**Replacement tail servo for a small fixed-wing VTOL drone**

**Who needs it**
- Operators and repair shops replace worn or crash-damaged tail servos in the field. The spare must drop into the existing bay and linkage. It comes with a horn and all its screws.

**Volume**
- 30,000 a year

**Performance at 6 V**
- Travel: 60° each way
- Free speed: 555°/s
- Torque: 0.166 N·m at stall, 0.055 N·m steadily
- Steady pushrod load: 0.7 kg
- Motor input: 3.3 W at stall

**Fit in the aircraft**
- Two M1.4 threads in a flat mounting face, 28.2 mm apart
- Output axis 4.5 mm above that face and 9.1 mm inward from one hole
- Shaft tip 8.9 mm beyond the line of the holes
- Standard 3.9 mm, 15-tooth micro servo spline with an M1.6 centre thread, so that horns in stock still fit
- Pushrod on a 1.2 mm pin, 8 mm from the output axis. The rod runs along the row of holes, square to the arm at neutral.
- Room: 35 mm along the holes, 10 mm up from the face, and 33 mm along the shaft with horn and screw fitted (arm sweep and lead apart)
- Mass: at most 12 g with plug, horn and screws, without the lead's wire

**Electrical**
- Supply 4.8 to 6 V
- Command pulse of 1 to 2 ms at 50 Hz
- Lead 425 mm long, three-way 2.54 mm plug with the supply in the middle
- A tug on the lead must not reach its soldered joints

**Environment and duty**
- Outdoors, in damp air with dust and light splashes; no immersion
- Constant small corrections, with a trim load held for long periods
- A jammed surface may stall the servo anywhere in its travel
- If control is lost, the servo itself must limit its travel, without relying on electronics

**Service**
- The gears can be reached with a screwdriver

# The design

**What the pushrod asks**

The steady load is 0.7 kg, or 6.9 N, on an 8 mm arm. That needs 0.055 N·m with the arm square to the rod, and less anywhere else. Stall is the strength case. At neutral, 0.166 N·m pushes the rod with 21 N. At 60° the lever across the rod is only 4 mm, so a jam there lets the same torque build 41.5 N. I check bearings and tabs at 41.5 N; the horn's arm and socket are still to be worked out at that load.

**Fitting a motor and 325 to 1 into 10 mm**

A motor of 30,000 rpm needs a reduction of 324 to give 555°/s. I choose a 7 × 14 mm coreless motor with 1 mN·m of stall torque.

It could stand behind the output shaft. Horn and screw take 1.8 mm, spline tip to the back of the position sensor 17.9 mm, the can 14 mm and a wall 1 mm. That is 34.7 mm against 33, with no way yet for its pinion to reach the gears. So the motor stands beside the sensor, parallel to the output. All axes lie in one row at half the thickness, and the gears run above the motor.

Four meshes would need about 4.25 to 1 each. The shop's finest hob is module 0.3, so a seven-tooth pinion would need a 30-tooth wheel, 9.2 mm over its tips. Centred in the full 10 mm, that leaves 0.38 mm a side for running room and wall. Five meshes work: 11:35, three of 7:22, and 7:23, or 324.5 to 1. The largest wheel is then 7.1 mm across. With 0.15 mm of running room and about 0.75 mm of wall on each side, the case comes out 9 mm thick.

I allow 0.875 efficiency per mesh, pin included. Stall torque is 0.001 × 324.5 × 0.875⁵ = 0.166 N·m. I take a third of it, 0.055 N·m, as the steady rating, which just covers the rod load.

**Teeth that grow with the torque**

The first gear turns at 9,400 rpm and carries 2.8 mN·m, so it is one PA6 moulding and runs quietly between metal neighbours. Its wheel has module 0.15, which a mould can make; the motor pinion is a slice of drawn brass pinion rod.

The next three gears are hobbed wheels pressed on hobbed, hardened 420 stainless pinions. The second and third wheels are brass. The fourth is 42CrMo4, because it takes 58 mN·m. Face widths rise from 0.6 to 1, 1.4 and 3 mm. Seven-tooth pinions would be undercut, so I shift their profiles outward and the wheels' inward by the same amount.

The fourth wheel would run into a full-size output shaft, so the shaft has a 1.9 mm neck there, with 0.13 mm between them. At stall the neck sees 16 × 166 / (π × 1.9³) = 123 MPa in torsion. Rod and tooth forces bend it with up to about 210 N·mm, or 310 MPa. Together that is 376 MPa, or about 600 at the neck's 0.2 mm fillets. Moulded and hardened 420 yields at about 1,200, so it carries both.

Spline, output wheel and stop lug are one piece. The spline and the lug leave a hob no run-out, so I have it moulded from steel powder, then tapped, hardened and ground on its journals.

The output runs in two ball bearings, 4 × 7 × 2 and 2 × 6 × 2.3 mm, with centres 9.5 mm apart. The rod pulls 4.8 mm outside the upper one. At 41.5 N it loads that bearing with 62 N, and the last mesh can add 24 N. The lower one sees up to 48 N. Stalled against a stop it sees 66 N: 44 N from the lug and 27 N from the mesh, 45° apart. Catalogues give about 95 N as its static rating, but only 40 N or so for a 2 × 4 × 1.2 mm bearing. The upper one goes to the bearing supplier for confirmation.

From the front the lower bearing's seat would cut away the stop's track, so it goes in from behind. A push on the spline could drive it out again, so the output wheel lands on a low ring of the deck before the shaft's shoulder reaches the bearing. The sensor sits 1.4 mm further back than the small bearing would need. The board and the rear seam stand back with it, so the board's parts keep their room, and the motor's tail still sets the length.

**Case and mounting**

The case splits into three sections across the shaft. The middle one has a deck that holds the feet of all three gear pins, the lower bearing and the motor. The front one holds the pins' other ends, the upper bearing and the mounting tabs. The rear one covers the board and the motor's tail.

Machined aluminium would carry heat better. The nylon sections weigh about 2.9 g, and aluminium of the same shape about twice that, which takes my estimate of 10.9 g past 13 g. So all three are moulded in PA6-GF30, which 30,000 a year justifies. The seats open along the shaft, so plain two-part moulds form them; only the tab holes need a slide.

With the rod at 41.5 N and 8.5 mm above the face, the servo tips with 350 N·mm. The nearer screw holds 13 N, 3.35 mm from the tab's root: 44 N·mm on a section of 4.2 × 1.15 mm, or 48 MPa. The rod's sideways force adds about 20 MPa. This nylon breaks at about 115 MPa when damp, but the tab's inner corner is sharp, which raises the stress there. So the tabs aren't proven: the model still needs a fillet in that corner, and the sum its notch factor.

A lug under the output wheel meets the ends of a track in the deck at 65°, clear of the working 60°. At stall it presses with 58 N on about 1 mm², or 60 MPa, about half the damp nylon's strength.

**Sensing, board and lead**

The sensor could sit on the fourth gear, but the last mesh has 0.04 mm of backlash at a radius of 3.45 mm, and the loop would not see that 0.66°. So a hollow-shaft potentiometer is pressed on the output's own stub, and its body is glued in the middle section.

One board, 11 × 7.15 × 0.8 mm, lies behind it on two pegs. Its transistor bridge is rated 1.7 A, against 1.1 A for an instant on reversing. Potentiometer, motor and lead are all soldered on its open back.

The lead enters through a rubber grommet and turns a quarter round. A rib of the rear case then pinches its 0.9 mm cores into a 0.65 mm gap on the board, ahead of the pads.

**Closing and opening it**

1. Press the lower bearing into the deck from behind and the pins from the front, and glue in the motor with its pinion.
2. Put in the first gear. Lay the fourth gear's wheel in the shaft's neck and lower the two together. Add the second gear, a thrust washer and the third gear, with grease.
3. Press the upper bearing into the front section, lay non-setting sealing compound on the seam and close it. Pack the gap round the shaft with stiff, water-resistant grease. Press on the potentiometer from behind and glue it at its back corners, clear of the lower bearing. Thread the lead through the rear section and its grommet, then seat and solder the board.
4. Lay compound on the rear seam, slide the rear section up the lead, and drive four 1 × 16 mm screws from the spline side.

For repair, the same four screws free the front section, and the third and second gears lift out. The output shaft and the fourth gear follow together, once the shaft is drawn out of its press fit in the potentiometer; that frees the first gear. On closing, the seams get fresh compound and the shaft fresh grease.

**Check against the brief**

- Travel: met, 60° each way with stops at 65°. Running into a stop at full speed is to be tested.
- Free speed: missed, by an amount to be tested. The motor's own free speed gives 555°/s at 6 V, and friction in the gears will take some of it. A faster winding with the same stall torque would draw more than 3.3 W, so I ask the buyer which figure may give.
- Torque: missed at stall, by 0.004 N·m on paper because of the lead; the steady figure is not proven yet. The calculation gives 0.166 N·m at stall and 0.055 steadily, just what is asked. The steady figure has almost no margin over the rod load, and it rests on the assumed efficiency. Both are to be tested. The lead's 0.85 m of 30 AWG copper, about 0.29 Ω, isn't in that sum and lowers the stall torque to 0.162. The winding must have that much less resistance, and less again for the bridge. For a stall the upper bearing is still to be confirmed.
- Motor input: met, 0.55 A × 6 V = 3.3 W. The controller's small current comes on top.
- Room: met, at 31.4 mm of 35 along the holes, 9 mm of 10 up from the face and 29.2 mm of 33 along the shaft with horn and screw.
- Interfaces: met. Holes 28.2 mm apart; axis 4.5 mm up and 9.1 mm in; shaft tip 8.9 mm out; spline 3.9 mm, 15 teeth, M1.6; a 1.3 mm eye at 8 mm for the 1.2 mm link pin; lead 425 mm; plug 2.54 mm, supply in the middle. Horn, horn screw and two mounting screws are packed with it.
- Supply range and command pulse: to be tested, once the firmware is written.
- Mass: 10.9 g estimated against 12; to be weighed.
- Damp, dust and splashes: to be tested. The grommet grips the lead, and the two seams, which have no gasket, are closed with a non-setting sealing compound. The 0.15 mm gap round the shaft has no room for a seal and is packed with stiff, water-resistant grease; on 9 mm² of shaft, even 2 kPa of shear in it costs only 0.04 N·mm.
- Tug on the lead: to be tested.
- Duty: not proven yet. The lower bearing carries a stall against a stop, with 66 N against about 95. A jam at full travel waits for the upper bearing's confirmation, the tabs' fillets and the horn's sum. The rest is to be tested, for wear and for heat with the trim load held.
- Gear access: met, four screws. Refitting the output shaft in the potentiometer is to be tested.
- Production: not costed.

**Weak spots**

- Free play: the teeth alone let the output rock 0.9° with the motor held. With pins and bearings I expect about 2°. Less backlash would bind when the moulded seats scatter. The brief sets no limit, so I ask the buyer how much the tail can take without flutter.
- Stall: there is no slip clutch, so a jam loads every mesh. I estimate contact stresses of 1,400 to 1,600 MPa in the last two meshes. The nylon gear's roots come close to the strength of damp nylon. Both need an endurance test before release. If one fails, the steel meshes need wider faces, or the first gear a stronger plastic such as PEEK.
- Heat: a stall held at full current would overheat the motor. The firmware must cut the current back, and it is still to be written.
- No brake: without power, only friction holds the surface.

**Three answers still to come**

The upper bearing waits for its supplier's confirmation, and the free speed and free play for the buyer's word. The servo can't be released until all three are settled. The model that follows has the 30,000 rpm winding, not a faster one, and it stays so until the buyer answers.

design.py (build123d, millimetres) builds the pieces and their assembly, and ends with product, the parts list, where each made piece names the folder of its shop programs. Part 1 of 2:

FILE: design.py
import math

from build123d import *


# The servo's own frame: origin on the output axis at the front seam, X toward the motor, Y through the thickness, Z out along the spline.

# Case, outside
LENGTH, THICK, CORNER = 23.5, 9, 0.5
CASE_X = 6  # middle of the case
SHOULDER_Z, CAP_Z, SEAM_Z, BACK_Z = 5.7, 8, -7.5, -13.7
CAP_CENTRES, CAP_EDGE = 11.4, 0.2
LAND_D, LAND_H = 6.2, 0.15  # raised land round the spline
PIN_BOSS_D, PIN_BOSS_H = 2.5, 0.7
MOTOR_BOSS_D, MOTOR_BOSS_X, MOTOR_BOSS_Z, MOTOR_BOSS_EDGE = 10, 12.3, -16.4, 0.5
BEAD_D, BEAD_H, BEAD_Z, BEAD_ANGLE = 0.7, 0.15, -15, 22  # low bead along the motor boss
# The tabs lie flush with the broad face on which the servo is screwed down; the one at the output end is the longer
TAB_W, TAB_T, TAB_R, TAB_HOLE = 4.2, 1.2, 0.4, 1.8
TAB_TIPS_X, TAB_HOLES_X = (-10.6, 20.8), (-9.1, 19.1)
SEAM_BREAK = 0.08
DRAFT = 0.6

# Case screws
SCREW_D, SCREW_PITCH, SCREW_L, SCREW_HEAD_D, SCREW_HEAD_H = 1, 0.25, 16, 1.8, 0.6
SCREW_FROM_END, SCREW_FROM_FACE = 1.05, 1.4
SCREW_HOLE, SCREW_PILOT, SCREW_PILOT_DEPTH, SCREW_BOSS_D = 1.1, 0.85, 3.8, 2.75
SCREWS = [(CASE_X + i * (LENGTH / 2 - SCREW_FROM_END), j * (THICK / 2 - SCREW_FROM_FACE)) for i in (-1, 1) for j in (-1, 1)]

# Gear train from the motor on, as (module, pinion teeth, wheel teeth): 325 to 1
MESHES = [(0.15, 11, 35), (0.3, 7, 22), (0.3, 7, 22), (0.3, 7, 22), (0.3, 7, 23)]
SHIFTS = [0.2, 0.6, 0.6, 0.6, 0.6]  # pinions are shifted out, clear of undercut, and wheels in; the first the least, which leaves the nylon wheel stout teeth
# In modules. The first mesh has long teeth, and the seven-tooth pinions are topped to keep a land: contact ratios 1.5 and 1.2.
# The output's wheel is topped too, so that its tips clear the pinion's roots where the moulded seats stand close.
PINION_ADDENDA, WHEEL_ADDENDA = [1.1, 0.82, 0.82, 0.82, 0.82], [0.9, 1, 1, 1, 0.95]
DEDENDA = [1.4, 1.25, 1.25, 1.25, 1.25]
BACKLASH = [0.045, 0.045, 0.045, 0.03, 0.04]  # all of it comes off the wheel; the last two meshes, which set the output's play, have the least
CENTRES = [module * (pinion + wheel) / 2 for module, pinion, wheel in MESHES]
PINION_R = [module * (pinion / 2 + addendum + shift) for (module, pinion, _), addendum, shift in zip(MESHES, PINION_ADDENDA, SHIFTS)]
WHEEL_R = [module * (wheel / 2 + addendum - shift) for (module, _, wheel), addendum, shift in zip(MESHES, WHEEL_ADDENDA, SHIFTS)]
A_X = CENTRES[4]  # pin of the fourth gear
B_X = A_X + CENTRES[3]  # pin of the first and third gears
C_X = B_X + CENTRES[2]  # pin of the second gear, under the small front boss
MOTOR_X = B_X + CENTRES[0]
# Compound gears as (axis X, Z of the wheel's back, Z of the pinion's end, wheel width); teeth that pass each other lie 0.35 apart or more
GEARS = [(B_X, 0.15, 2.9, 0.8), (C_X, 2.25, 6.25, 0.6), (B_X, 6.15, 3.2, 1), (A_X, 4.7, -0.3, 1.4)]
END_PLAY, TIP_ROOM = 0.08, 0.15  # the play is at each end of a gear
TOOTH_END_H = 0.2  # height of the chamfer that leads a pinion into mesh
# Each metal wheel is pressed over its pinion's stubbed teeth, which bite into the bore as a knurl does, up to the full teeth
WHEEL_SEAT_D, WHEEL_GRIP, WHEEL_LEAD_IN = 2.4, 0.03, 0.1
PINS = {A_X: 1, B_X: 0.8, C_X: 0.8}  # diameters
NYLON_PLAY = 0.04  # of the moulded first gear on its pin; it leaves room for swelling in damp air
SKIRT_H = 0.15  # the nylon wheel's rim and teeth reach back round the deck's pad, for a wider face
PIN_PLAY, PIN_GRIP = 0.02, 0.01  # the gears run greased; the pins are pressed in the deck and a push fit in the front case
PIN_POINT, PIN_LEAD_IN = 0.2, 0.15  # the pin's point and the mouth of a bore or seat together catch 0.35
WASHER_BORE, WASHER_D, WASHER_T = 0.85, 1.4, 0.25  # between the first and third gears
LONG_PIN_L, SHORT_PIN_L = 8, 6.5
A_PIN_Z, B_PIN_Z, C_PIN_Z = -1.8, -0.8, 1.35  # feet of the pins
PIN_SEAT_BOSS_D, DECK_PAD_D, THRUST_D = 2.65, 3.4, 1.9

# Case, inside
WALL, ROOM_R, FLOOR_R, LEAD_IN = 1, 0.3, 0.25, 0.3
CHAMBER_END_X, CHAMBER_W, CAP_ROOM_W, RIDGE_Z = CASE_X + LENGTH / 2 - WALL, THICK - 2 * WALL, 6.85, 5.05  # for the gears
ROOM_W = 6.5  # for sensor and board
TAIL_ROOM_D, TAIL_ROOM_W, TAIL_ROOM_X, TAIL_FUNNEL = 8.2, 7.4, 12.2, 0.5  # off the motor's axis: it leaves 0.7 for the motor's leads
DECK_UNDER_Z, STEP_UNDER_Z, STEP_END_X = -1.2, -2.4, 6  # the deck is deeper under the output and the fourth gear
WELL_Z = GEARS[3][2] - END_PLAY
PILOT_T, PILOT_H, PILOT_PLAY = 0.9, 1.2, 0.03
HOOD_D, HOOD_UNDER_Z, HOOD_Z = 4.6, 1.05, 2
TRACK_D, TRACK_Z = 7.2, -1.45  # for the output's lug
HUB_ROOM_D, THRUST_RING_D = 4.7, 5.6  # the output's wheel lands on this ring, so that a push on the spline can't drive the lower bearing out
LOWER_BOSS_D, SHAFT_HOLE_D = 7.6, 4.3
CORE_OUT_D, CORE_OUT_Y, CORE_OUT_W = 1.5, 2.55, 3.2
LIP_L, LIP_H = 2.5, 0.8
RIB_T, RIB_Z = 0.9, -6

# Output shaft. The spline is the common 3.9 mm, 15 tooth micro servo spline, tapped M1.6.
SPLINE_D, SPLINE_ROOT_D, SPLINE_TEETH, SPLINE_TIP_Z, SPLINE_FOOT_Z = 3.9, 3.4, 15, 11, 7.5
SPLINE_CREST, SPLINE_TROUGH = 0.36, 0.16  # shares of the pitch
TAP_D, TAP_PITCH, TAP_DEPTH, TAP_DRILL, TAP_DRILL_DEPTH = 1.6, 0.35, 3.8, 1.25, 4.6
COLLAR_D, COLLAR_H, COLLAR_Z, NECK_D, NECK_R = 4.7, 0.25, 5.3, 1.9, 0.2
FINAL_Z, FINAL_W, HUB_D = -0.15, 3, 2.6
STUB_D, STUB_Z, STUB_FLAT, STUB_FLAT_Z, STUB_GRIP = 1.5, -6.8, 0.45, -4.6, 0.02  # pressed into the potentiometer's D hole
LUG_REACH, LUG_W, LUG_Z = 3.4, 1.2, -1.25
TRAVEL, STOP_ANGLE = 60, 65  # degrees each way

# Ball bearings as (bore, outside, width), and the Z of their rear faces
SHAFT_PLAY, JOURNAL_PLAY = 0.1, 0.01  # endwise and across: the journals slide in the inner rings, so that no fitting force passes the balls
UPPER_BEARING, UPPER_Z = (4, 7, 2), COLLAR_Z + SHAFT_PLAY
LOWER_BEARING, LOWER_Z = (2, 6, 2.3), -4.25
BEARING_GRIP = 0.03  # of the moulded seats; the upper bearing is also captive between its shoulder and the shaft's, the lower one between its shoulder and the potentiometer

# Motor
MOTOR_D, MOTOR_L, MOTOR_NOSE_D, MOTOR_NOSE_H, MOTOR_SHAFT_D = 7, 14, 2.5, 0.8, 0.8
MOTOR_CAP_H, MOTOR_CAP_FLAT, MOTOR_TAG_L, MOTOR_LEAD_PITCH = 1.6, 2.6, 0.3, 1.3  # the leads come fitted, on a flat of the brush cap
MOTOR_PINION_Z, MOTOR_PINION_W = -0.2, 1.1
MOTOR_PINION_GRIP = 0.015  # it is pressed on, flush with the shaft's end
MOTOR_BORE = 7.18  # at its mouth
MOTOR_RPM, MOTOR_STALL = 30000, 0.001  # at 6 V; N m
MESH_EFFICIENCY = 0.875  # teeth and pin together, with old grease (friction 0.17)
WIRE_D = 0.4

# Potentiometer and board
POT_W, POT_H, POT_R, POT_Z, POT_ROTOR_D, POT_PLAY = 6.35, 2.2, 1.4, -4.7, 3.2, 0.1
POT_PIN_D, POT_PIN_X, POT_PIN_PITCH, POT_PIN_PROUD = 0.4, -2.15, 1.3, 0.4  # its three pins pass through the board
BOARD_L, BOARD_W, BOARD_T, BOARD_R, BOARD_X, BOARD_PLAY = 11, 7.15, 0.8, 0.5, 2.4, 0.1
BOARD_Z = SEAM_Z - LIP_H - BOARD_T
PEG_X, PEG_Y, PEG_HOLE_D, PEG_GRIP, POST_W = 6.6, 2.35, 1, 0.04, 1.5  # the board is pressed on two pegs
POT_HOLE_D, WIRE_HOLE_D = 0.6, 0.5
LEAD_PAD_X, LEAD_PAD_PITCH, MOTOR_PAD_X = 2.3, 1.1, 6.9
PEGS = [(PEG_X, k * PEG_Y) for k in (-1, 1)]
LEAD_PADS = [(LEAD_PAD_X, k * LEAD_PAD_PITCH) for k in (-1, 0, 1)]  # ground, supply, signal
POT_PADS = [(POT_PIN_X, k * POT_PIN_PITCH) for k in (-1, 0, 1)]  # 3.3 V, wiper, ground
MOTOR_PADS = [(MOTOR_PAD_X, k * MOTOR_LEAD_PITCH / 2) for k in (-1, 1)]
BULK_X, BULK_Y, BULK_ROOM_L, BULK_ROOM_H = -1.3, -2.72, 3, 1.5  # the bulk capacitor, at the rim of the board's back

# Lead exit
EXIT_X, EXIT_W, EXIT_L, EXIT_H = -2.4, 2.6, 4.5, 1
FLANGE, FLANGE_T, GROOVE = 0.55, 0.8, 0.25  # the wall sits in a groove between the grommet's nose and its flange
GROMMET_SQUEEZE, LEAD_SQUEEZE = 0.3, 0.2  # across the wall's hole and across the lead
# Lead of three 30 AWG cores, wound into a hank, with a three-way 2.54 mm servo plug
LEAD_L, CORE_D, LEAD_BEND = 425, 0.9, 4
HANK_Y, HANK_R, HANK_STEP, HANK_HALF_TURNS, FAN_L = 46, 9, 0.5, 7, 12
PLUG_L, PLUG_W, PLUG_T, PLUG_PITCH = 14, 7.9, 2.6, 2.54
# Strain relief: the lead turns a quarter round, and the case screws draw a rib down that pinches it on the board ahead of its pads
INNER_BEND, CLAMP_T, CLAMP_GAP = 3 * CORE_D, 1, 0.65
CLAMP_X = EXIT_X + INNER_BEND + CLAMP_T / 2

# Horn
HORN_D, HORN_H, SOCKET_DEPTH, SOCKET_GRIP = 5.7, 2.8, 2, 0.02
ARM_W, ARM_T, ARM_REACH, ARM_BLEND = 3.6, 1.2, 9.6, 1
RAMP_REACH, RAMP_H = 5.2, 0.9  # the arm sweeps up to the hub
INNER_HOLE_R, INNER_HOLE_D, OUTER_HOLE_R, OUTER_HOLE_D, EYE_D = 6.1, 1.1, 8, 1.3, 2.2
HORN_HOLE_D, HORN_SINK_D = 2.6, 2.9
EYELET_D = 1.7  # under its flange
SEAT_D, SEAT_KEY = 4.1, 0.25  # the steel floor of the socket, and the chamfer under which the plastic grips it

# Loose screws as (thread, pitch, length, head diameter, head height)
HORN_SCREW = (TAP_D, TAP_PITCH, 3.5, 3, 1)
MOUNT_SCREW = (1.4, 0.3, 4, 2.6, 1.4)

SERVO = Plane((0, CASE_X, THICK / 2), x_dir=(0, -1, 0), z_dir=(-1, 0, 0))
HORN_AT, HORN_SCREW_AT = (40.9, -1.4), (25.4, 0.7)
MOUNT_SCREWS_X, MOUNT_SCREWS_Y = (29.4, 33.6), 1.3

UP = (Align.CENTER, Align.CENTER, Align.MIN)
DOWN = (Align.CENTER, Align.CENTER, Align.MAX)


def polar(radius, degrees):
    return radius * math.cos(math.radians(degrees)), radius * math.sin(math.radians(degrees))


def disc(d, x=0, y=0):
    with BuildSketch() as outline:
        with Locations((x, y)):
            Circle(d / 2)
    return outline.sketch


def oblong(length, width, x=0, rotation=0):
    with BuildSketch() as outline:
        with Locations((x, 0)):
            SlotOverall(length, width, rotation=rotation)
    return outline.sketch


def panel(length, width, radius, x=0, y=0):
    with BuildSketch() as outline:
        with Locations((x, y)):
            RectangleRounded(length, width, radius)
    return outline.sketch


def flattened(d, width, radius, x):
    """A round with two flats."""
    with BuildSketch() as outline:
        with Locations((x, 0)):
            Circle(d / 2)
            Rectangle(LENGTH, width, mode=Mode.INTERSECT)
        fillet(outline.vertices().filter_by(lambda v: abs(v.Y) > 1), radius)
    return outline.sketch


def dee(d, flat):
    """A round with one flat toward +X."""
    with BuildSketch() as outline:
        Circle(d / 2)
        with Locations((flat, 0)):
            Rectangle(d, d, align=(Align.MIN, Align.CENTER), mode=Mode.SUBTRACT)
    return outline.sketch


def room(end_x, width, inset=0):
    """The inside of a case section as far as end_x, clear of the screw bosses."""
    start_x = CASE_X - LENGTH / 2 + WALL
    with BuildSketch() as outline:
        with Locations(((start_x + end_x) / 2, 0)):
            Rectangle(end_x - start_x - 2 * inset, width - 2 * inset)
        with Locations(*SCREWS):
            Circle(SCREW_BOSS_D / 2 + inset, mode=Mode.SUBTRACT)
        fillet(outline.vertices(), ROOM_R)
    return outline.sketch


def teeth(module, count, shift, root, tip, backlash=0):
    """A 20 degree involute gear with one tooth on +X and fully round roots."""
    pressure = math.radians(20)
    pitch = module * count / 2
    base = pitch * math.cos(pressure)
    thickness = module * (math.pi / 2 + 2 * shift * math.tan(pressure)) - backlash
    foot, step = max(root + module / 5, base), 360 / count

    def half(radius):
        angle = math.acos(min(base / radius, 1))
        return math.degrees(thickness / (2 * pitch) + math.tan(pressure) - pressure - math.tan(angle) + angle)

    # A flank that starts on the base circle bends sharply there, and takes two arcs
    arcs = [[foot + share * (tip - foot) for share in shares] for shares in ([(0, 0.1, 0.3), (0.3, 0.65, 1)] if foot == base else [(0, 0.5, 1)])]
    with BuildSketch() as outline:
        with BuildLine():
            for a in (k * step for k in range(count)):
                for radii in arcs:
                    ThreePointArc(*(polar(r, a - half(r)) for r in radii))
                    ThreePointArc(*(polar(r, a + half(r)) for r in radii))
                Line(polar(tip, a - half(tip)), polar(tip, a + half(tip)))
                ThreePointArc(polar(foot, a + half(foot)), polar(root, a + step / 2), polar(foot, a + step - half(foot)))
        make_face()
    return outline.sketch


def pinion(mesh):
    module, count, _ = MESHES[mesh]
    return teeth(module, count, SHIFTS[mesh], module * (count / 2 + SHIFTS[mesh] - DEDENDA[mesh]), PINION_R[mesh])


def wheel(mesh):
    module, _, count = MESHES[mesh]
    return teeth(module, count, -SHIFTS[mesh], module * (count / 2 - SHIFTS[mesh] - DEDENDA[mesh]), WHEEL_R[mesh], BACKLASH[mesh])


def spline(play=0):
    step = 360 / SPLINE_TEETH
    tooth = [(SPLINE_ROOT_D, SPLINE_TROUGH - 1), (SPLINE_D, -SPLINE_CREST), (SPLINE_D, SPLINE_CREST), (SPLINE_ROOT_D, 1 - SPLINE_TROUGH)]
    with BuildSketch() as outline:
        Polygon(*(polar((d + play) / 2, step * (k + share / 2)) for k in range(SPLINE_TEETH) for d, share in tooth), align=None)
    return outline.sketch


def prism(sketch, start, end, mode=Mode.ADD, taper=0, blend=0):
    """Extrudes a sketch from Z = start to Z = end; with a taper it narrows on the way, and a blend rounds its far edges."""
    pull = (0, 0, math.copysign(1, end - start))
    with BuildPart() as body:
        extrude(Plane.XY.offset(start) * sketch, amount=abs(end - start), dir=pull)
        if taper:
            draft(body.faces().filter_by(Plane.XY, reverse=True), Plane((0, 0, start), z_dir=pull), taper)
        if blend:
            fillet(edges_at(body, end), blend)
    add(body.part, mode=mode)


def seat(d, places, mouth, floor, lead_in=LEAD_IN):
    """Round seats from Z = mouth to Z = floor, each with a lead-in."""
    for x, y in places:
        with Locations(Pos(x, y, mouth) * Rot(180 * (floor < mouth), 0, 0)):
            Cylinder(d / 2, abs(floor - mouth), align=UP, mode=Mode.SUBTRACT)
            Cone(d / 2 + lead_in, d / 2, lead_in, align=UP, mode=Mode.SUBTRACT)


def funnel(sketch, z, inward):
    """A lead-in round an opening at Z = z, which goes in toward +Z (1) or -Z (-1)."""
    with BuildSketch() as rim:
        add(sketch)
        offset(amount=LEAD_IN)
    prism(rim.sketch, z, z + inward * (LEAD_IN + 0.1), Mode.SUBTRACT, 45)


def edges_at(part, z):
    return part.edges().filter_by(lambda e: abs(e.bounding_box().min.Z - z) + abs(e.bounding_box().max.Z - z) < 1e-3)


def make_front_case():
    with BuildPart() as case:
        prism(panel(LENGTH, THICK, CORNER, CASE_X), 0, SHOULDER_Z, taper=DRAFT)
        prism(oblong(CAP_CENTRES + THICK, THICK, CAP_CENTRES / 2), 0, CAP_Z, taper=DRAFT)
        fillet(edges_at(case, CAP_Z), CAP_EDGE)
        prism(disc(LAND_D), CAP_Z, CAP_Z + LAND_H)
        prism(disc(PIN_BOSS_D, C_X), CAP_Z, CAP_Z + PIN_BOSS_H)
        fillet(edges_at(case, CAP_Z + PIN_BOSS_H), CAP_EDGE)

        # Mounting tabs
        with BuildPart():
            with BuildSketch():
                with Locations((TAB_TIPS_X[0], -THICK / 2)):
                    Rectangle(TAB_TIPS_X[1] - TAB_TIPS_X[0], TAB_T, align=Align.MIN)
            tabs = extrude(amount=TAB_W, taper=DRAFT)
            fillet(tabs.edges().filter_by(lambda e: e.length < 1.1 * TAB_T), TAB_R)
            with Locations(*(Plane.XZ * Pos(x, TAB_W / 2) for x in TAB_HOLES_X)):
                Hole(TAB_HOLE / 2)

        # Gear chamber, relieved for the wheels
        prism(room(CHAMBER_END_X, CHAMBER_W), 0, SHOULDER_Z - WALL, Mode.SUBTRACT, DRAFT, FLOOR_R)
        funnel(room(CHAMBER_END_X, CHAMBER_W), 0, 1)
        prism(oblong(CAP_CENTRES + CAP_ROOM_W, CAP_ROOM_W, CAP_CENTRES / 2), SHOULDER_Z - WALL - FLOOR_R, RIDGE_Z, Mode.SUBTRACT)
        prism(oblong(CAP_CENTRES - B_X + CAP_ROOM_W, CAP_ROOM_W, (B_X + CAP_CENTRES) / 2), RIDGE_Z, CAP_Z - WALL, Mode.SUBTRACT, blend=FLOOR_R)
        prism(disc(THRUST_D, A_X), RIDGE_Z, GEARS[3][1] + END_PLAY)
        for x, mesh, top in ((0, 4, SHOULDER_Z - WALL), (B_X, 2, GEARS[2][1] + LEAD_IN), (C_X, 1, GEARS[1][1] + GEARS[1][3] + LEAD_IN)):
            prism(disc(2 * (WHEEL_R[mesh] + TIP_ROOM + top * math.tan(math.radians(DRAFT))), x), 0, top, Mode.SUBTRACT, DRAFT)
        prism(disc(2 * (WHEEL_R[3] + TIP_ROOM), A_X) - disc(THRUST_D, A_X), 0, RIDGE_Z, Mode.SUBTRACT, DRAFT)
        for y in (-CORE_OUT_Y, CORE_OUT_Y):
            prism(disc(CORE_OUT_D, A_X, y), RIDGE_Z, CAP_Z - WALL, Mode.SUBTRACT, DRAFT)

        # Seat of the upper bearing; its shoulder touches the outer ring only
        shoulder_z = UPPER_Z + UPPER_BEARING[2]
        seat_d = UPPER_BEARING[1] - BEARING_GRIP
        prism(disc(seat_d), SHOULDER_Z - WALL, shoulder_z, Mode.SUBTRACT)
        with Locations((0, 0, SHOULDER_Z - WALL)):
            Cone(WHEEL_R[4] + TIP_ROOM, seat_d / 2, UPPER_Z - SHOULDER_Z + WALL, align=UP, mode=Mode.SUBTRACT)
        prism(disc(UPPER_BEARING[1] - 1.4), shoulder_z, shoulder_z + END_PLAY, Mode.SUBTRACT)
        prism(disc(SHAFT_HOLE_D), shoulder_z, CAP_Z + LAND_H, Mode.SUBTRACT)

        # Seats of the gear pins
        prism(disc(PIN_SEAT_BOSS_D, B_X), CAP_Z - WALL, GEARS[2][1] + END_PLAY)
        prism(panel(PIN_SEAT_BOSS_D + 0.6, PIN_SEAT_BOSS_D, 0.8, C_X + 0.3), CAP_Z - WALL, GEARS[1][2] + END_PLAY)
        for x, gear_z, pin_end in ((A_X, GEARS[3][1], A_PIN_Z + LONG_PIN_L), (B_X, GEARS[2][1], B_PIN_Z + LONG_PIN_L), (C_X, GEARS[1][2], C_PIN_Z + SHORT_PIN_L)):
            seat(PINS[x], [(x, 0)], gear_z + END_PLAY, pin_end + 2 * END_PLAY, PIN_LEAD_IN)

        seat(SCREW_HOLE, SCREWS, SHOULDER_Z, 0, PIN_LEAD_IN)
    return case.part


def make_middle_case():
    with BuildPart() as case:
        prism(panel(LENGTH, THICK, CORNER, CASE_X), SEAM_Z, 0, taper=DRAFT)
        chamfer(edges_at(case, 0) + edges_at(case, SEAM_Z), SEAM_BREAK)

        # A pilot at each end, between the screw bosses, locates the front case
        with BuildSketch():
            add(room(CHAMBER_END_X, CHAMBER_W, PILOT_PLAY))
            with Locations((CASE_X, 0)):
                Rectangle(LENGTH - 2 * (WALL + PILOT_T), THICK, mode=Mode.SUBTRACT)
        extrude(amount=PILOT_H)
        chamfer(edges_at(case, PILOT_H), PIN_LEAD_IN)

        # Hood over the motor pinion, and the well of the lowest gears
        prism(disc(HOOD_D, MOTOR_X), 0, HOOD_Z)
        with BuildSketch(Plane.XY.offset(WELL_Z)):
            Circle(WHEEL_R[4] + TIP_ROOM)
            with Locations((B_X, 0)):
                Circle(WHEEL_R[0] + TIP_ROOM)
            with Locations((B_X / 2, 0)):
                Rectangle(B_X, 2 * (PINION_R[4] + LEAD_IN))
        extrude(amount=HOOD_Z - WELL_Z, mode=Mode.SUBTRACT)

        # Room for the potentiometer, and the motor's bore
        prism(room(MOTOR_X, ROOM_W), SEAM_Z, DECK_UNDER_Z, Mode.SUBTRACT, DRAFT, FLOOR_R - 0.05)  # the draft leaves its corners a smaller radius here
        prism(panel(2 * (CHAMBER_END_X - MOTOR_X), CORE_OUT_W, 2 * ROOM_R, MOTOR_X), SEAM_Z, DECK_UNDER_Z, Mode.SUBTRACT, DRAFT, FLOOR_R)
        prism(disc(MOTOR_BORE, MOTOR_X), SEAM_Z, DECK_UNDER_Z, Mode.SUBTRACT, DRAFT)
        funnel(disc(MOTOR_BORE, MOTOR_X), SEAM_Z, 1)
        seat(MOTOR_NOSE_D + PILOT_PLAY, [(MOTOR_X, 0)], DECK_UNDER_Z, HOOD_UNDER_Z)
        step_start_x = CASE_X - (LENGTH - WALL) / 2
        prism(panel(STEP_END_X - step_start_x, CHAMBER_W, ROOM_R, (STEP_END_X + step_start_x) / 2), DECK_UNDER_Z, STEP_UNDER_Z)
        prism(disc(LOWER_BOSS_D), STEP_UNDER_Z, POT_Z)
        prism(panel(RIB_T, CHAMBER_W, 0.4, (POT_W + RIB_T) / 2 + POT_PLAY), STEP_UNDER_Z, RIB_Z, blend=LEAD_IN)

        # Thrust bosses and the seats of the gear pins
        prism(disc(DECK_PAD_D, B_X), WELL_Z, GEARS[0][1] - END_PLAY - PIN_LEAD_IN)
        prism(disc(THRUST_D, B_X), WELL_Z, GEARS[0][1] - END_PLAY)
        prism(disc(THRUST_D, C_X), HOOD_Z, GEARS[1][1] - END_PLAY)
        prism(disc(THRUST_RING_D), WELL_Z, FINAL_Z - END_PLAY)
        for x, gear_z, floor in ((A_X, GEARS[3][2], A_PIN_Z), (B_X, GEARS[0][1], B_PIN_Z), (C_X, GEARS[1][1], C_PIN_Z)):
            seat(PINS[x] - PIN_GRIP, [(x, 0)], gear_z - END_PLAY, floor, PIN_LEAD_IN)

        # Track whose two ends stop the output's lug
        apex = LUG_W / 2 / math.sin(math.radians(STOP_ANGLE))
        with BuildSketch(Plane.XY.offset(TRACK_Z)):
            with Locations((apex, 0)):
                Polygon((0, 0), polar(THICK, 180 - STOP_ANGLE), (-THICK, 0), polar(THICK, 180 + STOP_ANGLE), align=None)
            Circle(TRACK_D / 2, mode=Mode.INTERSECT)
            Circle(HUB_ROOM_D / 2)
        extrude(amount=FINAL_Z - TRACK_Z, mode=Mode.SUBTRACT)

        # Seat of the lower bearing, open to the rear; its shoulder touches the outer ring only
        shoulder_z = LOWER_Z + LOWER_BEARING[2]
        prism(disc(HUB_ROOM_D - 0.1), TRACK_Z, POT_Z, Mode.SUBTRACT)  # a small step keeps its wall apart from the track's
        seat(LOWER_BEARING[1] - BEARING_GRIP, [(0, 0)], POT_Z, shoulder_z, PIN_LEAD_IN)

        # Lips that locate the rear case and carry the board, and two posts with the board's pegs
        lip_t = (BOARD_W + BOARD_PLAY - ROOM_W) / 2
        with BuildSketch(Plane.XY.offset(SEAM_Z)):
            with Locations((BOARD_X, 0)):
                with GridLocations(BOARD_L - LIP_L - ROOM_R, ROOM_W + lip_t, 2, 2):
                    RectangleRounded(LIP_L, lip_t, 0.18)
        extrude(amount=-LIP_H)
        post_l = BOARD_W / 2 - PEG_Y + POST_W / 2
        for x, y in PEGS:
            prism(panel(POST_W, post_l, ROOM_R, x, math.copysign((BOARD_W - post_l) / 2, y)), DECK_UNDER_Z, BOARD_Z + BOARD_T, taper=DRAFT)
            prism(disc(PEG_HOLE_D + PEG_GRIP, x, y), BOARD_Z + BOARD_T, BOARD_Z - LEAD_IN)
        chamfer(edges_at(case, BOARD_Z - LEAD_IN), LEAD_IN)

        seat(SCREW_HOLE, SCREWS, 0, SEAM_Z, PIN_LEAD_IN)
    return case.part


def make_rear_case():
    floor_z = BACK_Z + WALL
    with BuildPart() as case:
        prism(panel(LENGTH, THICK, CORNER, CASE_X), SEAM_Z, BACK_Z, taper=DRAFT)
        boss_w = THICK - 2 * (SEAM_Z - BACK_Z) * math.tan(math.radians(DRAFT))
        prism(flattened(MOTOR_BOSS_D, boss_w, 0.6, MOTOR_BOSS_X), BACK_Z, MOTOR_BOSS_Z, taper=DRAFT, blend=MOTOR_BOSS_EDGE)
        bead_x, bead_y = polar((MOTOR_BOSS_D - BEAD_D) / 2 + BEAD_H, BEAD_ANGLE)
        prism(disc(BEAD_D, MOTOR_BOSS_X + bead_x, bead_y), BACK_Z, BEAD_Z, taper=DRAFT, blend=0.3)

        # Room for the board, whose rim lies in a rebate, and for the motor's tail
        rebate = panel(BOARD_L + 2 * BOARD_PLAY, BOARD_W + 2 * BOARD_PLAY, ROOM_R, BOARD_X)
        tail = flattened(TAIL_ROOM_D, TAIL_ROOM_W, 1, TAIL_ROOM_X)
        prism(room(MOTOR_X, ROOM_W), SEAM_Z, floor_z, Mode.SUBTRACT, DRAFT, FLOOR_R)
        prism(rebate, SEAM_Z, BOARD_Z - BOARD_PLAY, Mode.SUBTRACT)
        prism(tail, SEAM_Z, MOTOR_BOSS_Z + WALL, Mode.SUBTRACT, DRAFT, FLOOR_R)
        funnel(rebate, SEAM_Z, -1)
        funnel(tail, SEAM_Z, -1)

        # The rebate goes deeper beside the bulk capacitor
        prism(panel(BULK_ROOM_L, BOARD_W + 2 * (BOARD_PLAY + BULK_Y), ROOM_R, BULK_X, BULK_Y), BOARD_Z - BOARD_PLAY, BOARD_Z - BULK_ROOM_H, Mode.SUBTRACT, DRAFT, FLOOR_R)

        # A slope leads the motor's wires into the boss
        with BuildPart(mode=Mode.SUBTRACT):
            with Locations((TAIL_ROOM_X, 0, floor_z)):
                Cone(TAIL_ROOM_D / 2 - TAIL_FUNNEL, TAIL_ROOM_D / 2 + TAIL_FUNNEL, 2 * TAIL_FUNNEL, align=DOWN)
                Box(TAIL_ROOM_D, ROOM_W - WALL, WALL, align=(Align.MAX, Align.CENTER, Align.MAX), mode=Mode.INTERSECT)

        # The rib that clamps the lead
        prism(panel(CLAMP_T, CHAMBER_W + ROOM_R, 0.35, CLAMP_X), floor_z, BOARD_Z - CLAMP_GAP, taper=DRAFT, blend=FLOOR_R)

        exit_hole = oblong(EXIT_L - 2 * GROOVE - GROMMET_SQUEEZE, EXIT_W - 2 * GROOVE - GROMMET_SQUEEZE, EXIT_X, 90)
        prism(exit_hole, floor_z, BACK_Z, Mode.SUBTRACT)
        funnel(exit_hole, floor_z, -1)
        seat(SCREW_PILOT, SCREWS, SEAM_Z, SEAM_Z - SCREW_PILOT_DEPTH, SCREW_PITCH)
    return case.part


def make_grommet():
    """Its origin lies on the inside of the rear wall. It snaps in while it is empty; the lead then keeps it from collapsing."""
    nose_z = -WALL - EXIT_H
    with BuildPart() as grommet:
        prism(oblong(EXIT_L, EXIT_W, rotation=90), -WALL, nose_z, blend=0.3)
        prism(oblong(EXIT_L - 2 * GROOVE, EXIT_W - 2 * GROOVE, rotation=90), 0, -WALL)
        prism(oblong(EXIT_L + 2 * FLANGE, EXIT_W + 2 * FLANGE, rotation=90), 0, FLANGE_T)
        prism(oblong(3 * CORE_D, CORE_D - LEAD_SQUEEZE, rotation=90), FLANGE_T, nose_z, Mode.SUBTRACT)  # drawn free: it grips the lead
    return grommet.part


def pinion_length(stage):
    _, back, end, _ = GEARS[stage]
    return abs(end - back)


def bore_mouth(stage):
    """Z of the end of a compound gear that meets its pin first, and of the other end."""
    _, back, end, _ = GEARS[stage]
    return (0, end - back) if end > back else (back - end, 0)


def pinion_outline(stage):
    """(radius, Z) along a pinion's blank: the wheel's seat, the shoulder, the tips, and the chamfer that leads them into mesh."""
    seat_r, tip_r, width, length = WHEEL_SEAT_D / 2, PINION_R[stage + 1], GEARS[stage][3], pinion_length(stage)
    return [(seat_r - WHEEL_LEAD_IN, 0), (seat_r, WHEEL_LEAD_IN), (seat_r, width), (tip_r, width), (tip_r, length - TOOTH_END_H), (tip_r - TOOTH_END_H, length)]


def stage_pinion(stage, play=PIN_PLAY):
    """The pinion of a compound gear, with the end that carries the wheel on Z = 0."""
    length = pinion_length(stage)
    with BuildPart() as gear:
        with BuildSketch(Plane.XZ):
            Polygon((0, 0), *pinion_outline(stage), (0, length), align=None)
        revolve(axis=Axis.Z)
        extrude(pinion(stage + 1), amount=length, mode=Mode.INTERSECT)
        seat(PINS[GEARS[stage][0]] + play, [(0, 0)], *bore_mouth(stage), PIN_LEAD_IN)
    return gear.part


def stage_wheel(stage):
    """The wheel of a compound gear, with its back on Z = 0."""
    width = GEARS[stage][3]
    with BuildPart() as gear:
        extrude(wheel(stage), amount=width)
        seat(WHEEL_SEAT_D - WHEEL_GRIP, [(0, 0)], width, 0, WHEEL_LEAD_IN)
    return gear.part


def make_first_gear():
    """The fastest gear carries 3 mN m at most: wheel and pinion are one moulding, which runs quietly between metal neighbours."""
    with BuildPart() as gear:
        prism(wheel(0), -SKIRT_H, GEARS[0][3])
        prism(disc(DECK_PAD_D + 2 * TIP_ROOM), 0, -SKIRT_H, Mode.SUBTRACT)
        add(stage_pinion(0, NYLON_PLAY))
        seat(PINS[B_X] + NYLON_PLAY, [(0, 0)], *bore_mouth(0), PIN_LEAD_IN)
    return gear.part


def make_second_wheel():
    return stage_wheel(1)


def make_second_pinion():
    return stage_pinion(1)


def make_third_wheel():
    return stage_wheel(2)


def make_third_pinion():
    return stage_pinion(2)


def make_fourth_wheel():
    return stage_wheel(3)


def make_fourth_pinion():
    return stage_pinion(3)


def make_motor_pinion():
    """A slice of drawn pinion rod."""
    with BuildPart() as gear:
        extrude(pinion(0), amount=MOTOR_PINION_W)
        seat(MOTOR_SHAFT_D - MOTOR_PINION_GRIP, [(0, 0)], 0, MOTOR_PINION_W, WHEEL_LEAD_IN)
    return gear.part


def make_output_shaft():
    """One metal moulding with its wheel: neither the spline nor the teeth beside the stop lug leave a hob room to run out."""
    neck_z, collar_z, hub_z = FINAL_Z + FINAL_W, COLLAR_Z - COLLAR_H, LOWER_Z + LOWER_BEARING[2] + 2 * SHAFT_PLAY
    upper_d, lower_d = UPPER_BEARING[0] - JOURNAL_PLAY, LOWER_BEARING[0] - JOURNAL_PLAY
    with BuildPart() as shaft:
        prism(spline(), SPLINE_FOOT_Z, SPLINE_TIP_Z)
        with BuildPart(mode=Mode.INTERSECT):
            prism(disc(SPLINE_D + 0.1), SPLINE_FOOT_Z, SPLINE_TIP_Z)
            chamfer(edges().group_by(Axis.Z)[-1], 0.4)

        # The journals begin with a cone
        prism(disc(upper_d), COLLAR_Z, SPLINE_FOOT_Z)
        with Locations((0, 0, SPLINE_FOOT_Z)):
            Cone(upper_d / 2, upper_d / 2 - LEAD_IN, 2 * LEAD_IN, align=UP)
        prism(disc(COLLAR_D), collar_z, COLLAR_Z)
        prism(disc(NECK_D), neck_z, collar_z)  # the fourth wheel runs in this neck
        prism(wheel(4), FINAL_Z, neck_z)
        fillet(shaft.edges().filter_by(GeomType.CIRCLE).filter_by(lambda e: e.is_closed and abs(e.radius - NECK_D / 2) < 1e-3), NECK_R)
        prism(disc(HUB_D), hub_z, FINAL_Z)
        prism(disc(lower_d), LOWER_Z, hub_z)
        with Locations((0, 0, LOWER_Z)):
            Cone(STUB_D / 2, lower_d / 2, LEAD_IN, align=DOWN)

        # The stub's ground flat drives the potentiometer
        prism(disc(STUB_D), STUB_Z, LOWER_Z - LEAD_IN)
        chamfer(edges_at(shaft, STUB_Z), LEAD_IN + 0.1)
        with Locations((STUB_FLAT, 0, STUB_Z)):
            Box(STUB_D, STUB_D, STUB_FLAT_Z - STUB_Z, align=(Align.MIN, Align.CENTER, Align.MIN), mode=Mode.SUBTRACT)

        prism(panel(LUG_REACH, LUG_W, 0.05, -LUG_REACH / 2), FINAL_Z, LUG_Z)  # the stop lug
        prism(disc(TAP_D), SPLINE_TIP_Z, SPLINE_TIP_Z - TAP_DEPTH, Mode.SUBTRACT)
        prism(disc(TAP_DRILL), SPLINE_TIP_Z, SPLINE_TIP_Z - TAP_DRILL_DEPTH, Mode.SUBTRACT)
    return shaft.part


def keyhole(d, width, reach):
    """A round hub with an arm along +Y."""
    with BuildSketch() as plan:
        Circle(d / 2)
        with Locations((0, (reach - width / 2) / 2)):
            SlotCenterToCenter(reach - width / 2, width, rotation=90)
        fillet(plan.vertices().filter_by(lambda v: 1 < v.Y < d / 2), ARM_BLEND)
    return plan.sketch


def make_horn_seat():
    """The horn is moulded round it, and the horn screw clamps it on the spline's tip."""
    floor = HORN_H - SOCKET_DEPTH
    with BuildPart() as ring:
        prism(disc(SEAT_D), 0, floor)
        chamfer(edges_at(ring, 0), SEAT_KEY)
        seat(HORN_HOLE_D, [(0, 0)], floor, 0, (HORN_SINK_D - HORN_HOLE_D) / 2)
    return ring.part


def make_horn_eyelet():
    """The link bears in it."""
    flare = (EYE_D - EYELET_D) / 2
    with BuildPart() as eyelet:
        prism(disc(EYELET_D), 0, ARM_T)
        with Locations((0, 0, ARM_T)):
            Cone(EYELET_D / 2, EYE_D / 2, flare, align=DOWN)
        seat(OUTER_HOLE_D, [(0, 0)], ARM_T, 0, flare)
    return eyelet.part


def make_horn():
    floor = HORN_H - SOCKET_DEPTH
    with BuildPart() as horn:
        prism(keyhole(HORN_D, ARM_W, ARM_REACH), 0, ARM_T)
        with BuildPart():
            with BuildSketch(Plane.YZ):
                with BuildLine():
                    TangentArc((RAMP_REACH, ARM_T), (ARM_W / 2, ARM_T + RAMP_H), tangent=(-1, 0))
                    Polyline((ARM_W / 2, ARM_T + RAMP_H), (ARM_W / 2, 0), (RAMP_REACH, 0), (RAMP_REACH, ARM_T))
                make_face()
            extrude(amount=HORN_D / 2, both=True)
            prism(keyhole(HORN_D, ARM_W, ARM_REACH), 0, HORN_H, Mode.INTERSECT)
        prism(disc(HORN_D), ARM_T, HORN_H, blend=0.15)

        # Socket for the 3.9 mm, 15 tooth spline: a push fit
        prism(spline(-SOCKET_GRIP), HORN_H, floor, Mode.SUBTRACT)
        with Locations((0, 0, HORN_H)):
            Cone(SPLINE_ROOT_D / 2 - 0.05, SPLINE_D / 2 + 0.1, 0.4, align=DOWN, mode=Mode.SUBTRACT)

        seat(INNER_HOLE_D, [(0, INNER_HOLE_R)], ARM_T, 0, 0.08)
        seat(EYELET_D, [(0, OUTER_HOLE_R)], ARM_T, 0, (EYE_D - EYELET_D) / 2)
        add(make_horn_seat(), mode=Mode.SUBTRACT)
        prism(disc(HORN_SINK_D + 0.1), 0, floor, Mode.SUBTRACT)
    return horn.part


def dowel(d, length):
    with BuildPart() as pin:
        Cylinder(d / 2, length, align=UP)
        chamfer(edges_at(pin, length), PIN_POINT)
        chamfer(edges_at(pin, 0), 0.05)
    return pin.part


def make_stout_gear_pin():
    return dowel(PINS[A_X], LONG_PIN_L)


def make_long_gear_pin():
    return dowel(PINS[B_X], LONG_PIN_L)


def make_short_gear_pin():
    return dowel(PINS[C_X], SHORT_PIN_L)


def make_thrust_washer():
    with BuildPart() as washer:
        Cylinder(WASHER_D / 2, WASHER_T)
        Hole(WASHER_BORE / 2)
    return washer.part


def inner_ring(bore, outside, width):
    with BuildPart() as ring:
        Cylinder(bore / 2 + 0.15 * (outside - bore), width, align=UP)
        Hole(bore / 2)
    return ring.part


def outer_ring(bore, outside, width):
    """With its balls and cage."""
    section = outside - bore
    with BuildPart() as ring:
        Cylinder(outside / 2, width, align=UP)
        chamfer(ring.edges().filter_by(GeomType.CIRCLE), 0.08)
        Hole(bore / 2 + 0.15 * section + 0.03)
        with Locations((0, 0, 0), (0, 0, width)):
            Cylinder(outside / 2 - 0.15 * section, 0.3, mode=Mode.SUBTRACT)
    return ring.part


def make_upper_inner_ring():
    return inner_ring(*UPPER_BEARING)


def make_upper_outer_ring():
    return outer_ring(*UPPER_BEARING)


def make_lower_inner_ring():
    return inner_ring(*LOWER_BEARING)


def make_lower_outer_ring():
    return outer_ring(*LOWER_BEARING)


def make_motor_can():
    """Its front face lies on Z = 0."""
    with BuildPart() as can:
        Cylinder(MOTOR_D / 2, MOTOR_L, align=DOWN)
        fillet(can.edges().filter_by(GeomType.CIRCLE), 0.35)
        Cylinder(MOTOR_NOSE_D / 2, MOTOR_NOSE_H, align=UP)
        with Locations((-MOTOR_CAP_FLAT, 0, MOTOR_CAP_H / 2 - MOTOR_L)):
            Box(MOTOR_D, MOTOR_D, MOTOR_CAP_H, align=(Align.MAX, Align.CENTER, Align.CENTER), mode=Mode.SUBTRACT)
            with Locations((0, 0, -MOTOR_TAG_L)):
                with GridLocations(0, MOTOR_LEAD_PITCH, 1, 2):
                    Box(2 * MOTOR_TAG_L, 0.6, 0.6)  # the two terminals lie within the can's round
        prism(disc(MOTOR_SHAFT_D + 0.04), MOTOR_NOSE_H, 1 - MOTOR_L, Mode.SUBTRACT)
    return can.part


def make_motor_shaft():
    end = MOTOR_PINION_Z + MOTOR_PINION_W - DECK_UNDER_Z
    with BuildPart() as shaft:
        prism(disc(MOTOR_SHAFT_D), 1.05 - MOTOR_L, end)
        chamfer(edges_at(shaft, end), PIN_POINT)
    return shaft.part


def make_potentiometer_body():
    """Its front face lies on Z = 0."""
    with BuildPart() as body:
        prism(panel(POT_W, POT_W, POT_R), 0, -POT_H)
        chamfer(edges_at(body, 0), LEAD_IN)
        Hole(POT_ROTOR_D / 2 + 0.03)
        pin_end = BOARD_Z - POT_PIN_PROUD - POT_Z
        for x, y in POT_PADS:
            prism(disc(POT_PIN_D, x, y), -POT_H, pin_end)
        chamfer(edges_at(body, pin_end), 0.15)
    return body.part


def make_potentiometer_rotor():
    """It floats 0.1 each way in its body, and so follows the shaft's end play."""
    with BuildPart() as rotor:
        prism(disc(POT_ROTOR_D), -POT_PLAY, POT_PLAY - POT_H)
        prism(dee(STUB_D - STUB_GRIP, STUB_FLAT - STUB_GRIP / 2), 0, -POT_H, Mode.SUBTRACT)
    return rotor.part


def make_board():
    with BuildPart() as board:
        prism(panel(BOARD_L, BOARD_W, BOARD_R), 0, BOARD_T)
        for d, places in ((POT_HOLE_D, POT_PADS), (WIRE_HOLE_D, MOTOR_PADS), (PEG_HOLE_D, PEGS)):
            with Locations(*((x - BOARD_X, y) for x, y in places)):
                Hole(d / 2)
    return board.part


def make_plug():
    """Lies on Z = 0; the lead enters at X = 0."""
    with BuildPart() as plug:
        Box(PLUG_L, PLUG_W, PLUG_T, align=(Align.MIN, Align.CENTER, Align.MIN))
        chamfer(plug.edges().filter_by(Axis.X).group_by(Axis.Z)[-1], 0.6)  # the key
        for y in (-PLUG_PITCH, 0, PLUG_PITCH):
            with Locations((0, y, PLUG_T / 2)):
                Box(3, 1.5, 1.5, mode=Mode.SUBTRACT)
            with Locations((PLUG_L, y, PLUG_T / 2)):
                Box(12, 0.8, 0.8, mode=Mode.SUBTRACT)
            with Locations((0.5 * PLUG_L, 0.9 * y, PLUG_T)):
                Box(3, 1.3, 0.8, mode=Mode.SUBTRACT)  # latch window
    return plug.part


def cross_screw(d, pitch, length, head_d, head_h, dome):
    with BuildPart() as screw:
        with BuildSketch(Plane.XZ):
            with BuildLine():
                rim = (head_d / 2, head_h - dome)
                Polyline((0, head_h), (0, -length), (d / 2 - pitch / 2, -length), (d / 2, pitch / 2 - length), (d / 2, 0), (head_d / 2, 0), rim)
                TangentArc((0, head_h), rim, tangent=(1, 0))
            make_face()
        revolve(axis=Axis.Z)
        with BuildSketch(Plane.XZ, Plane.YZ):
            Polygon((-0.33 * head_d, head_h), (-0.1 * head_d, 0.25 * head_h), (0.1 * head_d, 0.25 * head_h), (0.33 * head_d, head_h), align=None)
        extrude(amount=0.07 * head_d, both=True, mode=Mode.SUBTRACT)
    return screw.part


def make_case_screw():
    return cross_screw(SCREW_D, SCREW_PITCH, SCREW_L, SCREW_HEAD_D, SCREW_HEAD_H, dome=0.2)


def make_horn_screw():
    return cross_screw(*HORN_SCREW, dome=0.55)


def make_mounting_screw():
    d, pitch, length, head_d, head_h = MOUNT_SCREW
    with BuildPart() as screw:
        Cylinder(head_d / 2, head_h, align=UP)
        fillet(edges_at(screw, head_h), 0.15)
        Cylinder(d / 2, length, align=DOWN)
        chamfer(edges_at(screw, -length), pitch / 2)
        with BuildSketch(Plane.XY.offset(head_h)):
            RegularPolygon(1.3 / 2, 6, major_radius=False)
        extrude(amount=-0.8, mode=Mode.SUBTRACT)
    return screw.part


def lying(x, y, d, pitch, length, head_d, head_h):
    tilt = math.atan2((head_d - d) / 2, length - pitch / 2)
    return Pos(x, y, head_d / 2 * math.cos(tilt)) * Rot(90 - math.degrees(tilt), 0, 0)


def point(x, y, z):
    """From the servo's frame to the product's."""
    return list(SERVO.from_local_coords((x, y, z)))


def way(x, y, z):
    return list(SERVO.x_dir * x + SERVO.y_dir * y + SERVO.z_dir * z)


def gear_angles():
    """How far the motor pinion and each compound gear are turned, so that their teeth mesh with the output at neutral."""
    axes, angles = [MOTOR_X, *(gear[0] for gear in GEARS), 0], [0]
    for mesh in reversed(range(len(MESHES))):
        _, pinion_teeth, wheel_teeth = MESHES[mesh]
        toward = 0 if axes[mesh] > axes[mesh + 1] else 180
        angles.insert(0, toward + 180 + (180 - wheel_teeth * (angles[0] - toward)) % 360 / pinion_teeth)
    return angles


def hank():
    """Stations (x, y, heading) of the lead on the floor, from the start of the hank to where its cores fan out to the plug."""
    exit_x, exit_y, _ = point(EXIT_X, 0, BACK_Z - EXIT_H)
    radii = [HANK_R - k * HANK_STEP for k in range(HANK_HALF_TURNS)]
    radii.append((radii[-1] - HANK_STEP) / 2)
    approach = 1 + math.pi * LEAD_BEND + HANK_Y - exit_y - 2 * LEAD_BEND
    straight = (LEAD_L - approach - math.pi * sum(radii) - FAN_L) / HANK_HALF_TURNS
    x, y, heading = exit_x + 1 + 2 * LEAD_BEND, HANK_Y, 1
    stations = []
    for radius in radii:
        stations += [(x, y, (heading, 0)), (x + heading * radius, y + heading * radius, (0, heading)), (x, y + 2 * heading * radius, (-heading, 0))]
        x, y, heading = x - heading * straight, y + 2 * heading * radius, -heading
    return stations


def plug_place():
    x, y, _ = hank()[-1]
    return x + FAN_L, y, 0


def lead_core(k):
    """Core k of the lead (-1, 0 or 1), from its pad on the board to the plug."""
    exit_x, exit_y, high = point(EXIT_X, k * CORE_D, BACK_Z - EXIT_H)
    low, run_x = (k + 1.5) * CORE_D, exit_x + 1 + LEAD_BEND
    plug_x, plug_y, _ = plug_place()
    clamp_z = BOARD_Z - CLAMP_GAP / 2
    return [
        ["frame", point(*LEAD_PADS[k + 1], clamp_z), way(-1, 0, 0)],
        ["frame", point(EXIT_X + INNER_BEND, k * CORE_D, clamp_z), way(-1, 0, 0)],
        ["frame", point(EXIT_X, k * CORE_D, clamp_z - INNER_BEND), way(0, 0, -1)],
        ["frame", [exit_x + 1, exit_y, high], [1, 0, 0]],
        ["frame", [run_x, exit_y + LEAD_BEND, high], [0, 1, 0]],
        ["frame", [run_x, HANK_Y - LEAD_BEND, low], [0, 1, 0]],
        *(["frame", [x, y, low], [*heading, 0]] for x, y, heading in hank()),
        ["frame", [plug_x + 1.5, plug_y + k * PLUG_PITCH, PLUG_T / 2], [1, 0, 0]],
    ]


def motor_wire(x, y):
    """From a hole in the board, midway between the motor's can and the wall of its boss, to a terminal."""
    beside_x = (TAIL_ROOM_X - TAIL_ROOM_D / 2 + MOTOR_X - MOTOR_D / 2) / 2 + 0.1
    cap_z = DECK_UNDER_Z - MOTOR_L + MOTOR_CAP_H
    stations = [(x, BOARD_Z), (beside_x, BACK_Z + WALL), (beside_x, cap_z + WIRE_D), (MOTOR_X - MOTOR_CAP_FLAT - MOTOR_TAG_L - WIRE_D / 2, cap_z - MOTOR_CAP_H + MOTOR_TAG_L)]
    return [["frame", point(along, y, z), way(0, 0, -1)] for along, z in stations]

if __name__ == "__main__":
    servo = SERVO.location
    angles = gear_angles()
    gear_places = [servo * Pos(x, 0, back) * Rot(0, 0, angle) * Rot(180 * (end < back), 0, 0) for (x, back, end, _), angle in zip(GEARS, angles[1:])]
    case_screw, mounting_screw = make_case_screw(), make_mounting_screw()
    assembly = Compound(children=[
        servo * make_middle_case(),  # Middle case-1
        servo * make_front_case(),  # Front case-1
        servo * make_rear_case(),  # Rear case-1
        *[servo * Pos(x, y, SHOULDER_Z) * case_screw for x, y in SCREWS],  # Case screw
        servo * make_output_shaft(),  # Output shaft-1
        servo * Pos(0, 0, UPPER_Z) * make_upper_inner_ring(),  # Upper inner ring-1
        servo * Pos(0, 0, UPPER_Z) * make_upper_outer_ring(),  # Upper outer ring-1
        servo * Pos(0, 0, LOWER_Z) * make_lower_inner_ring(),  # Lower inner ring-1
        servo * Pos(0, 0, LOWER_Z) * make_lower_outer_ring(),  # Lower outer ring-1
        servo * Pos(A_X, 0, A_PIN_Z) * make_stout_gear_pin(),  # Stout gear pin-1
        servo * Pos(B_X, 0, B_PIN_Z) * make_long_gear_pin(),  # Long gear pin-1
        servo * Pos(C_X, 0, C_PIN_Z) * make_short_gear_pin(),  # Short gear pin-1
        gear_places[0] * make_first_gear(),  # First gear-1
        servo * Pos(B_X, 0, (GEARS[0][2] + GEARS[2][2]) / 2) * make_thrust_washer(),  # Thrust washer-1
        gear_places[1] * make_second_wheel(),  # Second wheel-1
        gear_places[1] * make_second_pinion(),  # Second pinion-1
        gear_places[2] * make_third_wheel(),  # Third wheel-1
        gear_places[2] * make_third_pinion(),  # Third pinion-1
        gear_places[3] * make_fourth_wheel(),  # Fourth wheel-1
        gear_places[3] * make_fourth_pinion(),  # Fourth pinion-1
        servo * Pos(MOTOR_X, 0, MOTOR_PINION_Z) * Rot(0, 0, angles[0]) * make_motor_pinion(),  # Motor pinion-1
        servo * Pos(MOTOR_X, 0, DECK_UNDER_Z) * make_motor_can(),  # Motor can-1
        servo * Pos(MOTOR_X, 0, DECK_UNDER_Z) * Rot(0, 0, angles[0]) * make_motor_shaft(),  # Motor shaft-1
        servo * Pos(0, 0, POT_Z) * make_potentiometer_body(),  # Potentiometer body-1
        servo * Pos(0, 0, POT_Z) * make_potentiometer_rotor(),  # Potentiometer rotor-1
        servo * Pos(BOARD_X, 0, BOARD_Z) * make_board(),  # Board-1
        servo * Pos(EXIT_X, 0, BACK_Z + WALL) * make_grommet(),  # Grommet-1
        Pos(*plug_place()) * make_plug(),  # Plug-1
        Pos(*HORN_AT) * make_horn(),  # Horn-1
        Pos(*HORN_AT) * make_horn_seat(),  # Horn seat-1
        Pos(*HORN_AT) * Pos(0, OUTER_HOLE_R) * make_horn_eyelet(),  # Horn eyelet-1
        lying(*HORN_SCREW_AT, *HORN_SCREW) * make_horn_screw(),  # Horn screw-1
        *[lying(x, MOUNT_SCREWS_Y, *MOUNT_SCREW) * mounting_screw for x in MOUNT_SCREWS_X],  # Mounting screw
    ])

    FRONT, REAR = way(0, 0, 1), way(0, 0, -1)
    RATIO = math.prod(wheel_teeth / pinion_teeth for _, pinion_teeth, wheel_teeth in MESHES)
    STALL = round(MOTOR_STALL * RATIO * MESH_EFFICIENCY ** len(MESHES), 3)
    # Each turning part from the motor on, as (joint and body, the copy with its wheel, the copy with its pinion, axis X)
    TRAIN = [("motor", None, "Motor pinion-1", MOTOR_X), ("first gear", "First gear-1", "First gear-1", B_X), ("second gear", "Second wheel-1", "Second pinion-1", C_X),
             ("third gear", "Third wheel-1", "Third pinion-1", B_X), ("fourth gear", "Fourth wheel-1", "Fourth pinion-1", A_X), ("output", "Output shaft-1", None, 0)]
    PRESSED = TRAIN[2:5]
    CASE = {"material": "PA6-GF30", "finish": "#47474a plastic"}
    PINION, BRASS = {"material": "stainless steel 420", "finish": "steel"}, {"material": "brass C360", "finish": "brass"}
    PIN = {"material": "bearing steel", "finish": "steel"}
    MOTOR = "coreless motor 7 x 14 with leads, shaft 0.8, 6 V, 30000 rpm, 1 mN m and 0.55 A at stall"
    POTENTIOMETER = "hollow-shaft servo potentiometer 6.35 square, 1.5 D hole, board pins, 5k linear, 220 deg"
    UPPER, LOWER = "ball bearing MR74 4 x 7 x 2", "ball bearing 692 2 x 6 x 2.3"

    def thread(d, pitch, length, *head):
        return [{"male": True, "d": d, "pitch": pitch, "from": [0, 0, 0], "to": [0, 0, -length]}]

    product = {
        "name": "Slim VTOL tail servo with horn and screws",
        "yearly": 30000,
        "pieces": {
            "Front case": {"folder": "front_case", **CASE},
            "Middle case": {"folder": "middle_case", **CASE},
            "Rear case": {"folder": "rear_case", **CASE},
            "Horn": {"folder": "horn", "material": "PA6-GF30", "finish": "#303032 plastic"},
            "Horn seat": {"folder": "horn_seat", "material": "stainless steel 304", "finish": "stainless steel"},
            "Grommet": {"folder": "grommet", "material": "rubber EPDM", "finish": "black rubber"},
            "Output shaft": {"folder": "output_shaft", "material": "stainless steel 420", "finish": "stainless steel"},
            "Motor pinion": {"folder": "motor_pinion", **BRASS},
            "First gear": {"folder": "first_gear", "material": "PA6", "finish": "white plastic"},
            "Second wheel": {"folder": "second_wheel", **BRASS},
            "Second pinion": {"folder": "second_pinion", **PINION},
            "Third wheel": {"folder": "third_wheel", **BRASS},
            "Third pinion": {"folder": "third_pinion", **PINION},
            "Fourth wheel": {"folder": "fourth_wheel", "material": "alloy steel 42CrMo4", "finish": "blackened steel"},
            "Fourth pinion": {"folder": "fourth_pinion", **PINION},
            "Board": {"folder": "board", "material": "FR4", "finish": "green"},
            "Stout gear pin": {"bought": f"hardened and ground pin {PINS[A_X]} h6 x {LONG_PIN_L}, steel, one end pointed", **PIN, "grams": 0.05},
            "Long gear pin": {"bought": f"hardened and ground pin {PINS[B_X]} h6 x {LONG_PIN_L}, steel, one end pointed", **PIN, "grams": 0.03},
            "Short gear pin": {"bought": f"hardened and ground pin {PINS[C_X]} h6 x {SHORT_PIN_L}, steel, one end pointed", **PIN, "grams": 0.025},
            "Horn eyelet": {"bought": f"funnel-flange eyelet {EYELET_D} x {ARM_T}, bore {OUTER_HOLE_D}, brass, nickel plated", "material": "brass", "finish": "nickel", "grams": 0.01},
            "Thrust washer": {"bought": f"graphite-filled nylon thrust washer {WASHER_BORE} x {WASHER_D} x {WASHER_T}", "material": "PA6", "finish": "black plastic", "grams": 0.001},
            "Upper inner ring": {"bought": UPPER, "material": "bearing steel", "finish": "steel", "grams": 0.08},
            "Upper outer ring": {"bought": UPPER, "material": "bearing steel", "finish": "steel", "grams": 0.17},
            "Lower inner ring": {"bought": LOWER, "material": "bearing steel", "finish": "steel", "grams": 0.08},
            "Lower outer ring": {"bought": LOWER, "material": "bearing steel", "finish": "steel", "grams": 0.2},
            "Motor can": {"bought": MOTOR, "material": "steel, nickel plated", "finish": "nickel", "grams": 2.5},
            "Motor shaft": {"bought": MOTOR, "material": "stainless steel", "finish": "steel", "grams": 0.05},
            "Potentiometer body": {"bought": POTENTIOMETER, "material": "PBT", "finish": "green plastic", "grams": 0.25},
            "Potentiometer rotor": {"bought": POTENTIOMETER, "material": "acetal", "finish": "black plastic", "grams": 0.03},
            "Plug": {"bought": "servo plug for supply and signal, three-way 2.54 mm, keyed, crimped, 6 V DC 3 A", "material": "PA66", "finish": "black plastic", "grams": 0.5},
            "Case screw": {"bought": "thread-forming pan head screw 1 x 16, cross recess", "material": "steel", "finish": "nickel", "grams": 0.11,
                           "threads": thread(SCREW_D, -SCREW_PITCH, SCREW_L)},
            "Horn screw": {"bought": "pan head screw M1.6 x 3.5, cross recess, with locking patch", "material": "stainless steel", "finish": "steel", "grams": 0.08, "threads": thread(*HORN_SCREW)},
            "Mounting screw": {"bought": "socket cap screw DIN 912 M1.4 x 4, with locking patch", "material": "steel", "finish": "blackened steel", "grams": 0.09, "threads": thread(*MOUNT_SCREW)},
        },
        "bodies": {
            "frame": ["Middle case-1"],
            "output": ["Output shaft-1", "Upper inner ring-1", "Lower inner ring-1", "Potentiometer rotor-1"],
            "first gear": ["First gear-1"],
            **{name: [pinion_copy, wheel_copy] for name, wheel_copy, pinion_copy, _ in PRESSED},
            "motor": ["Motor shaft-1", "Motor pinion-1"],
        },
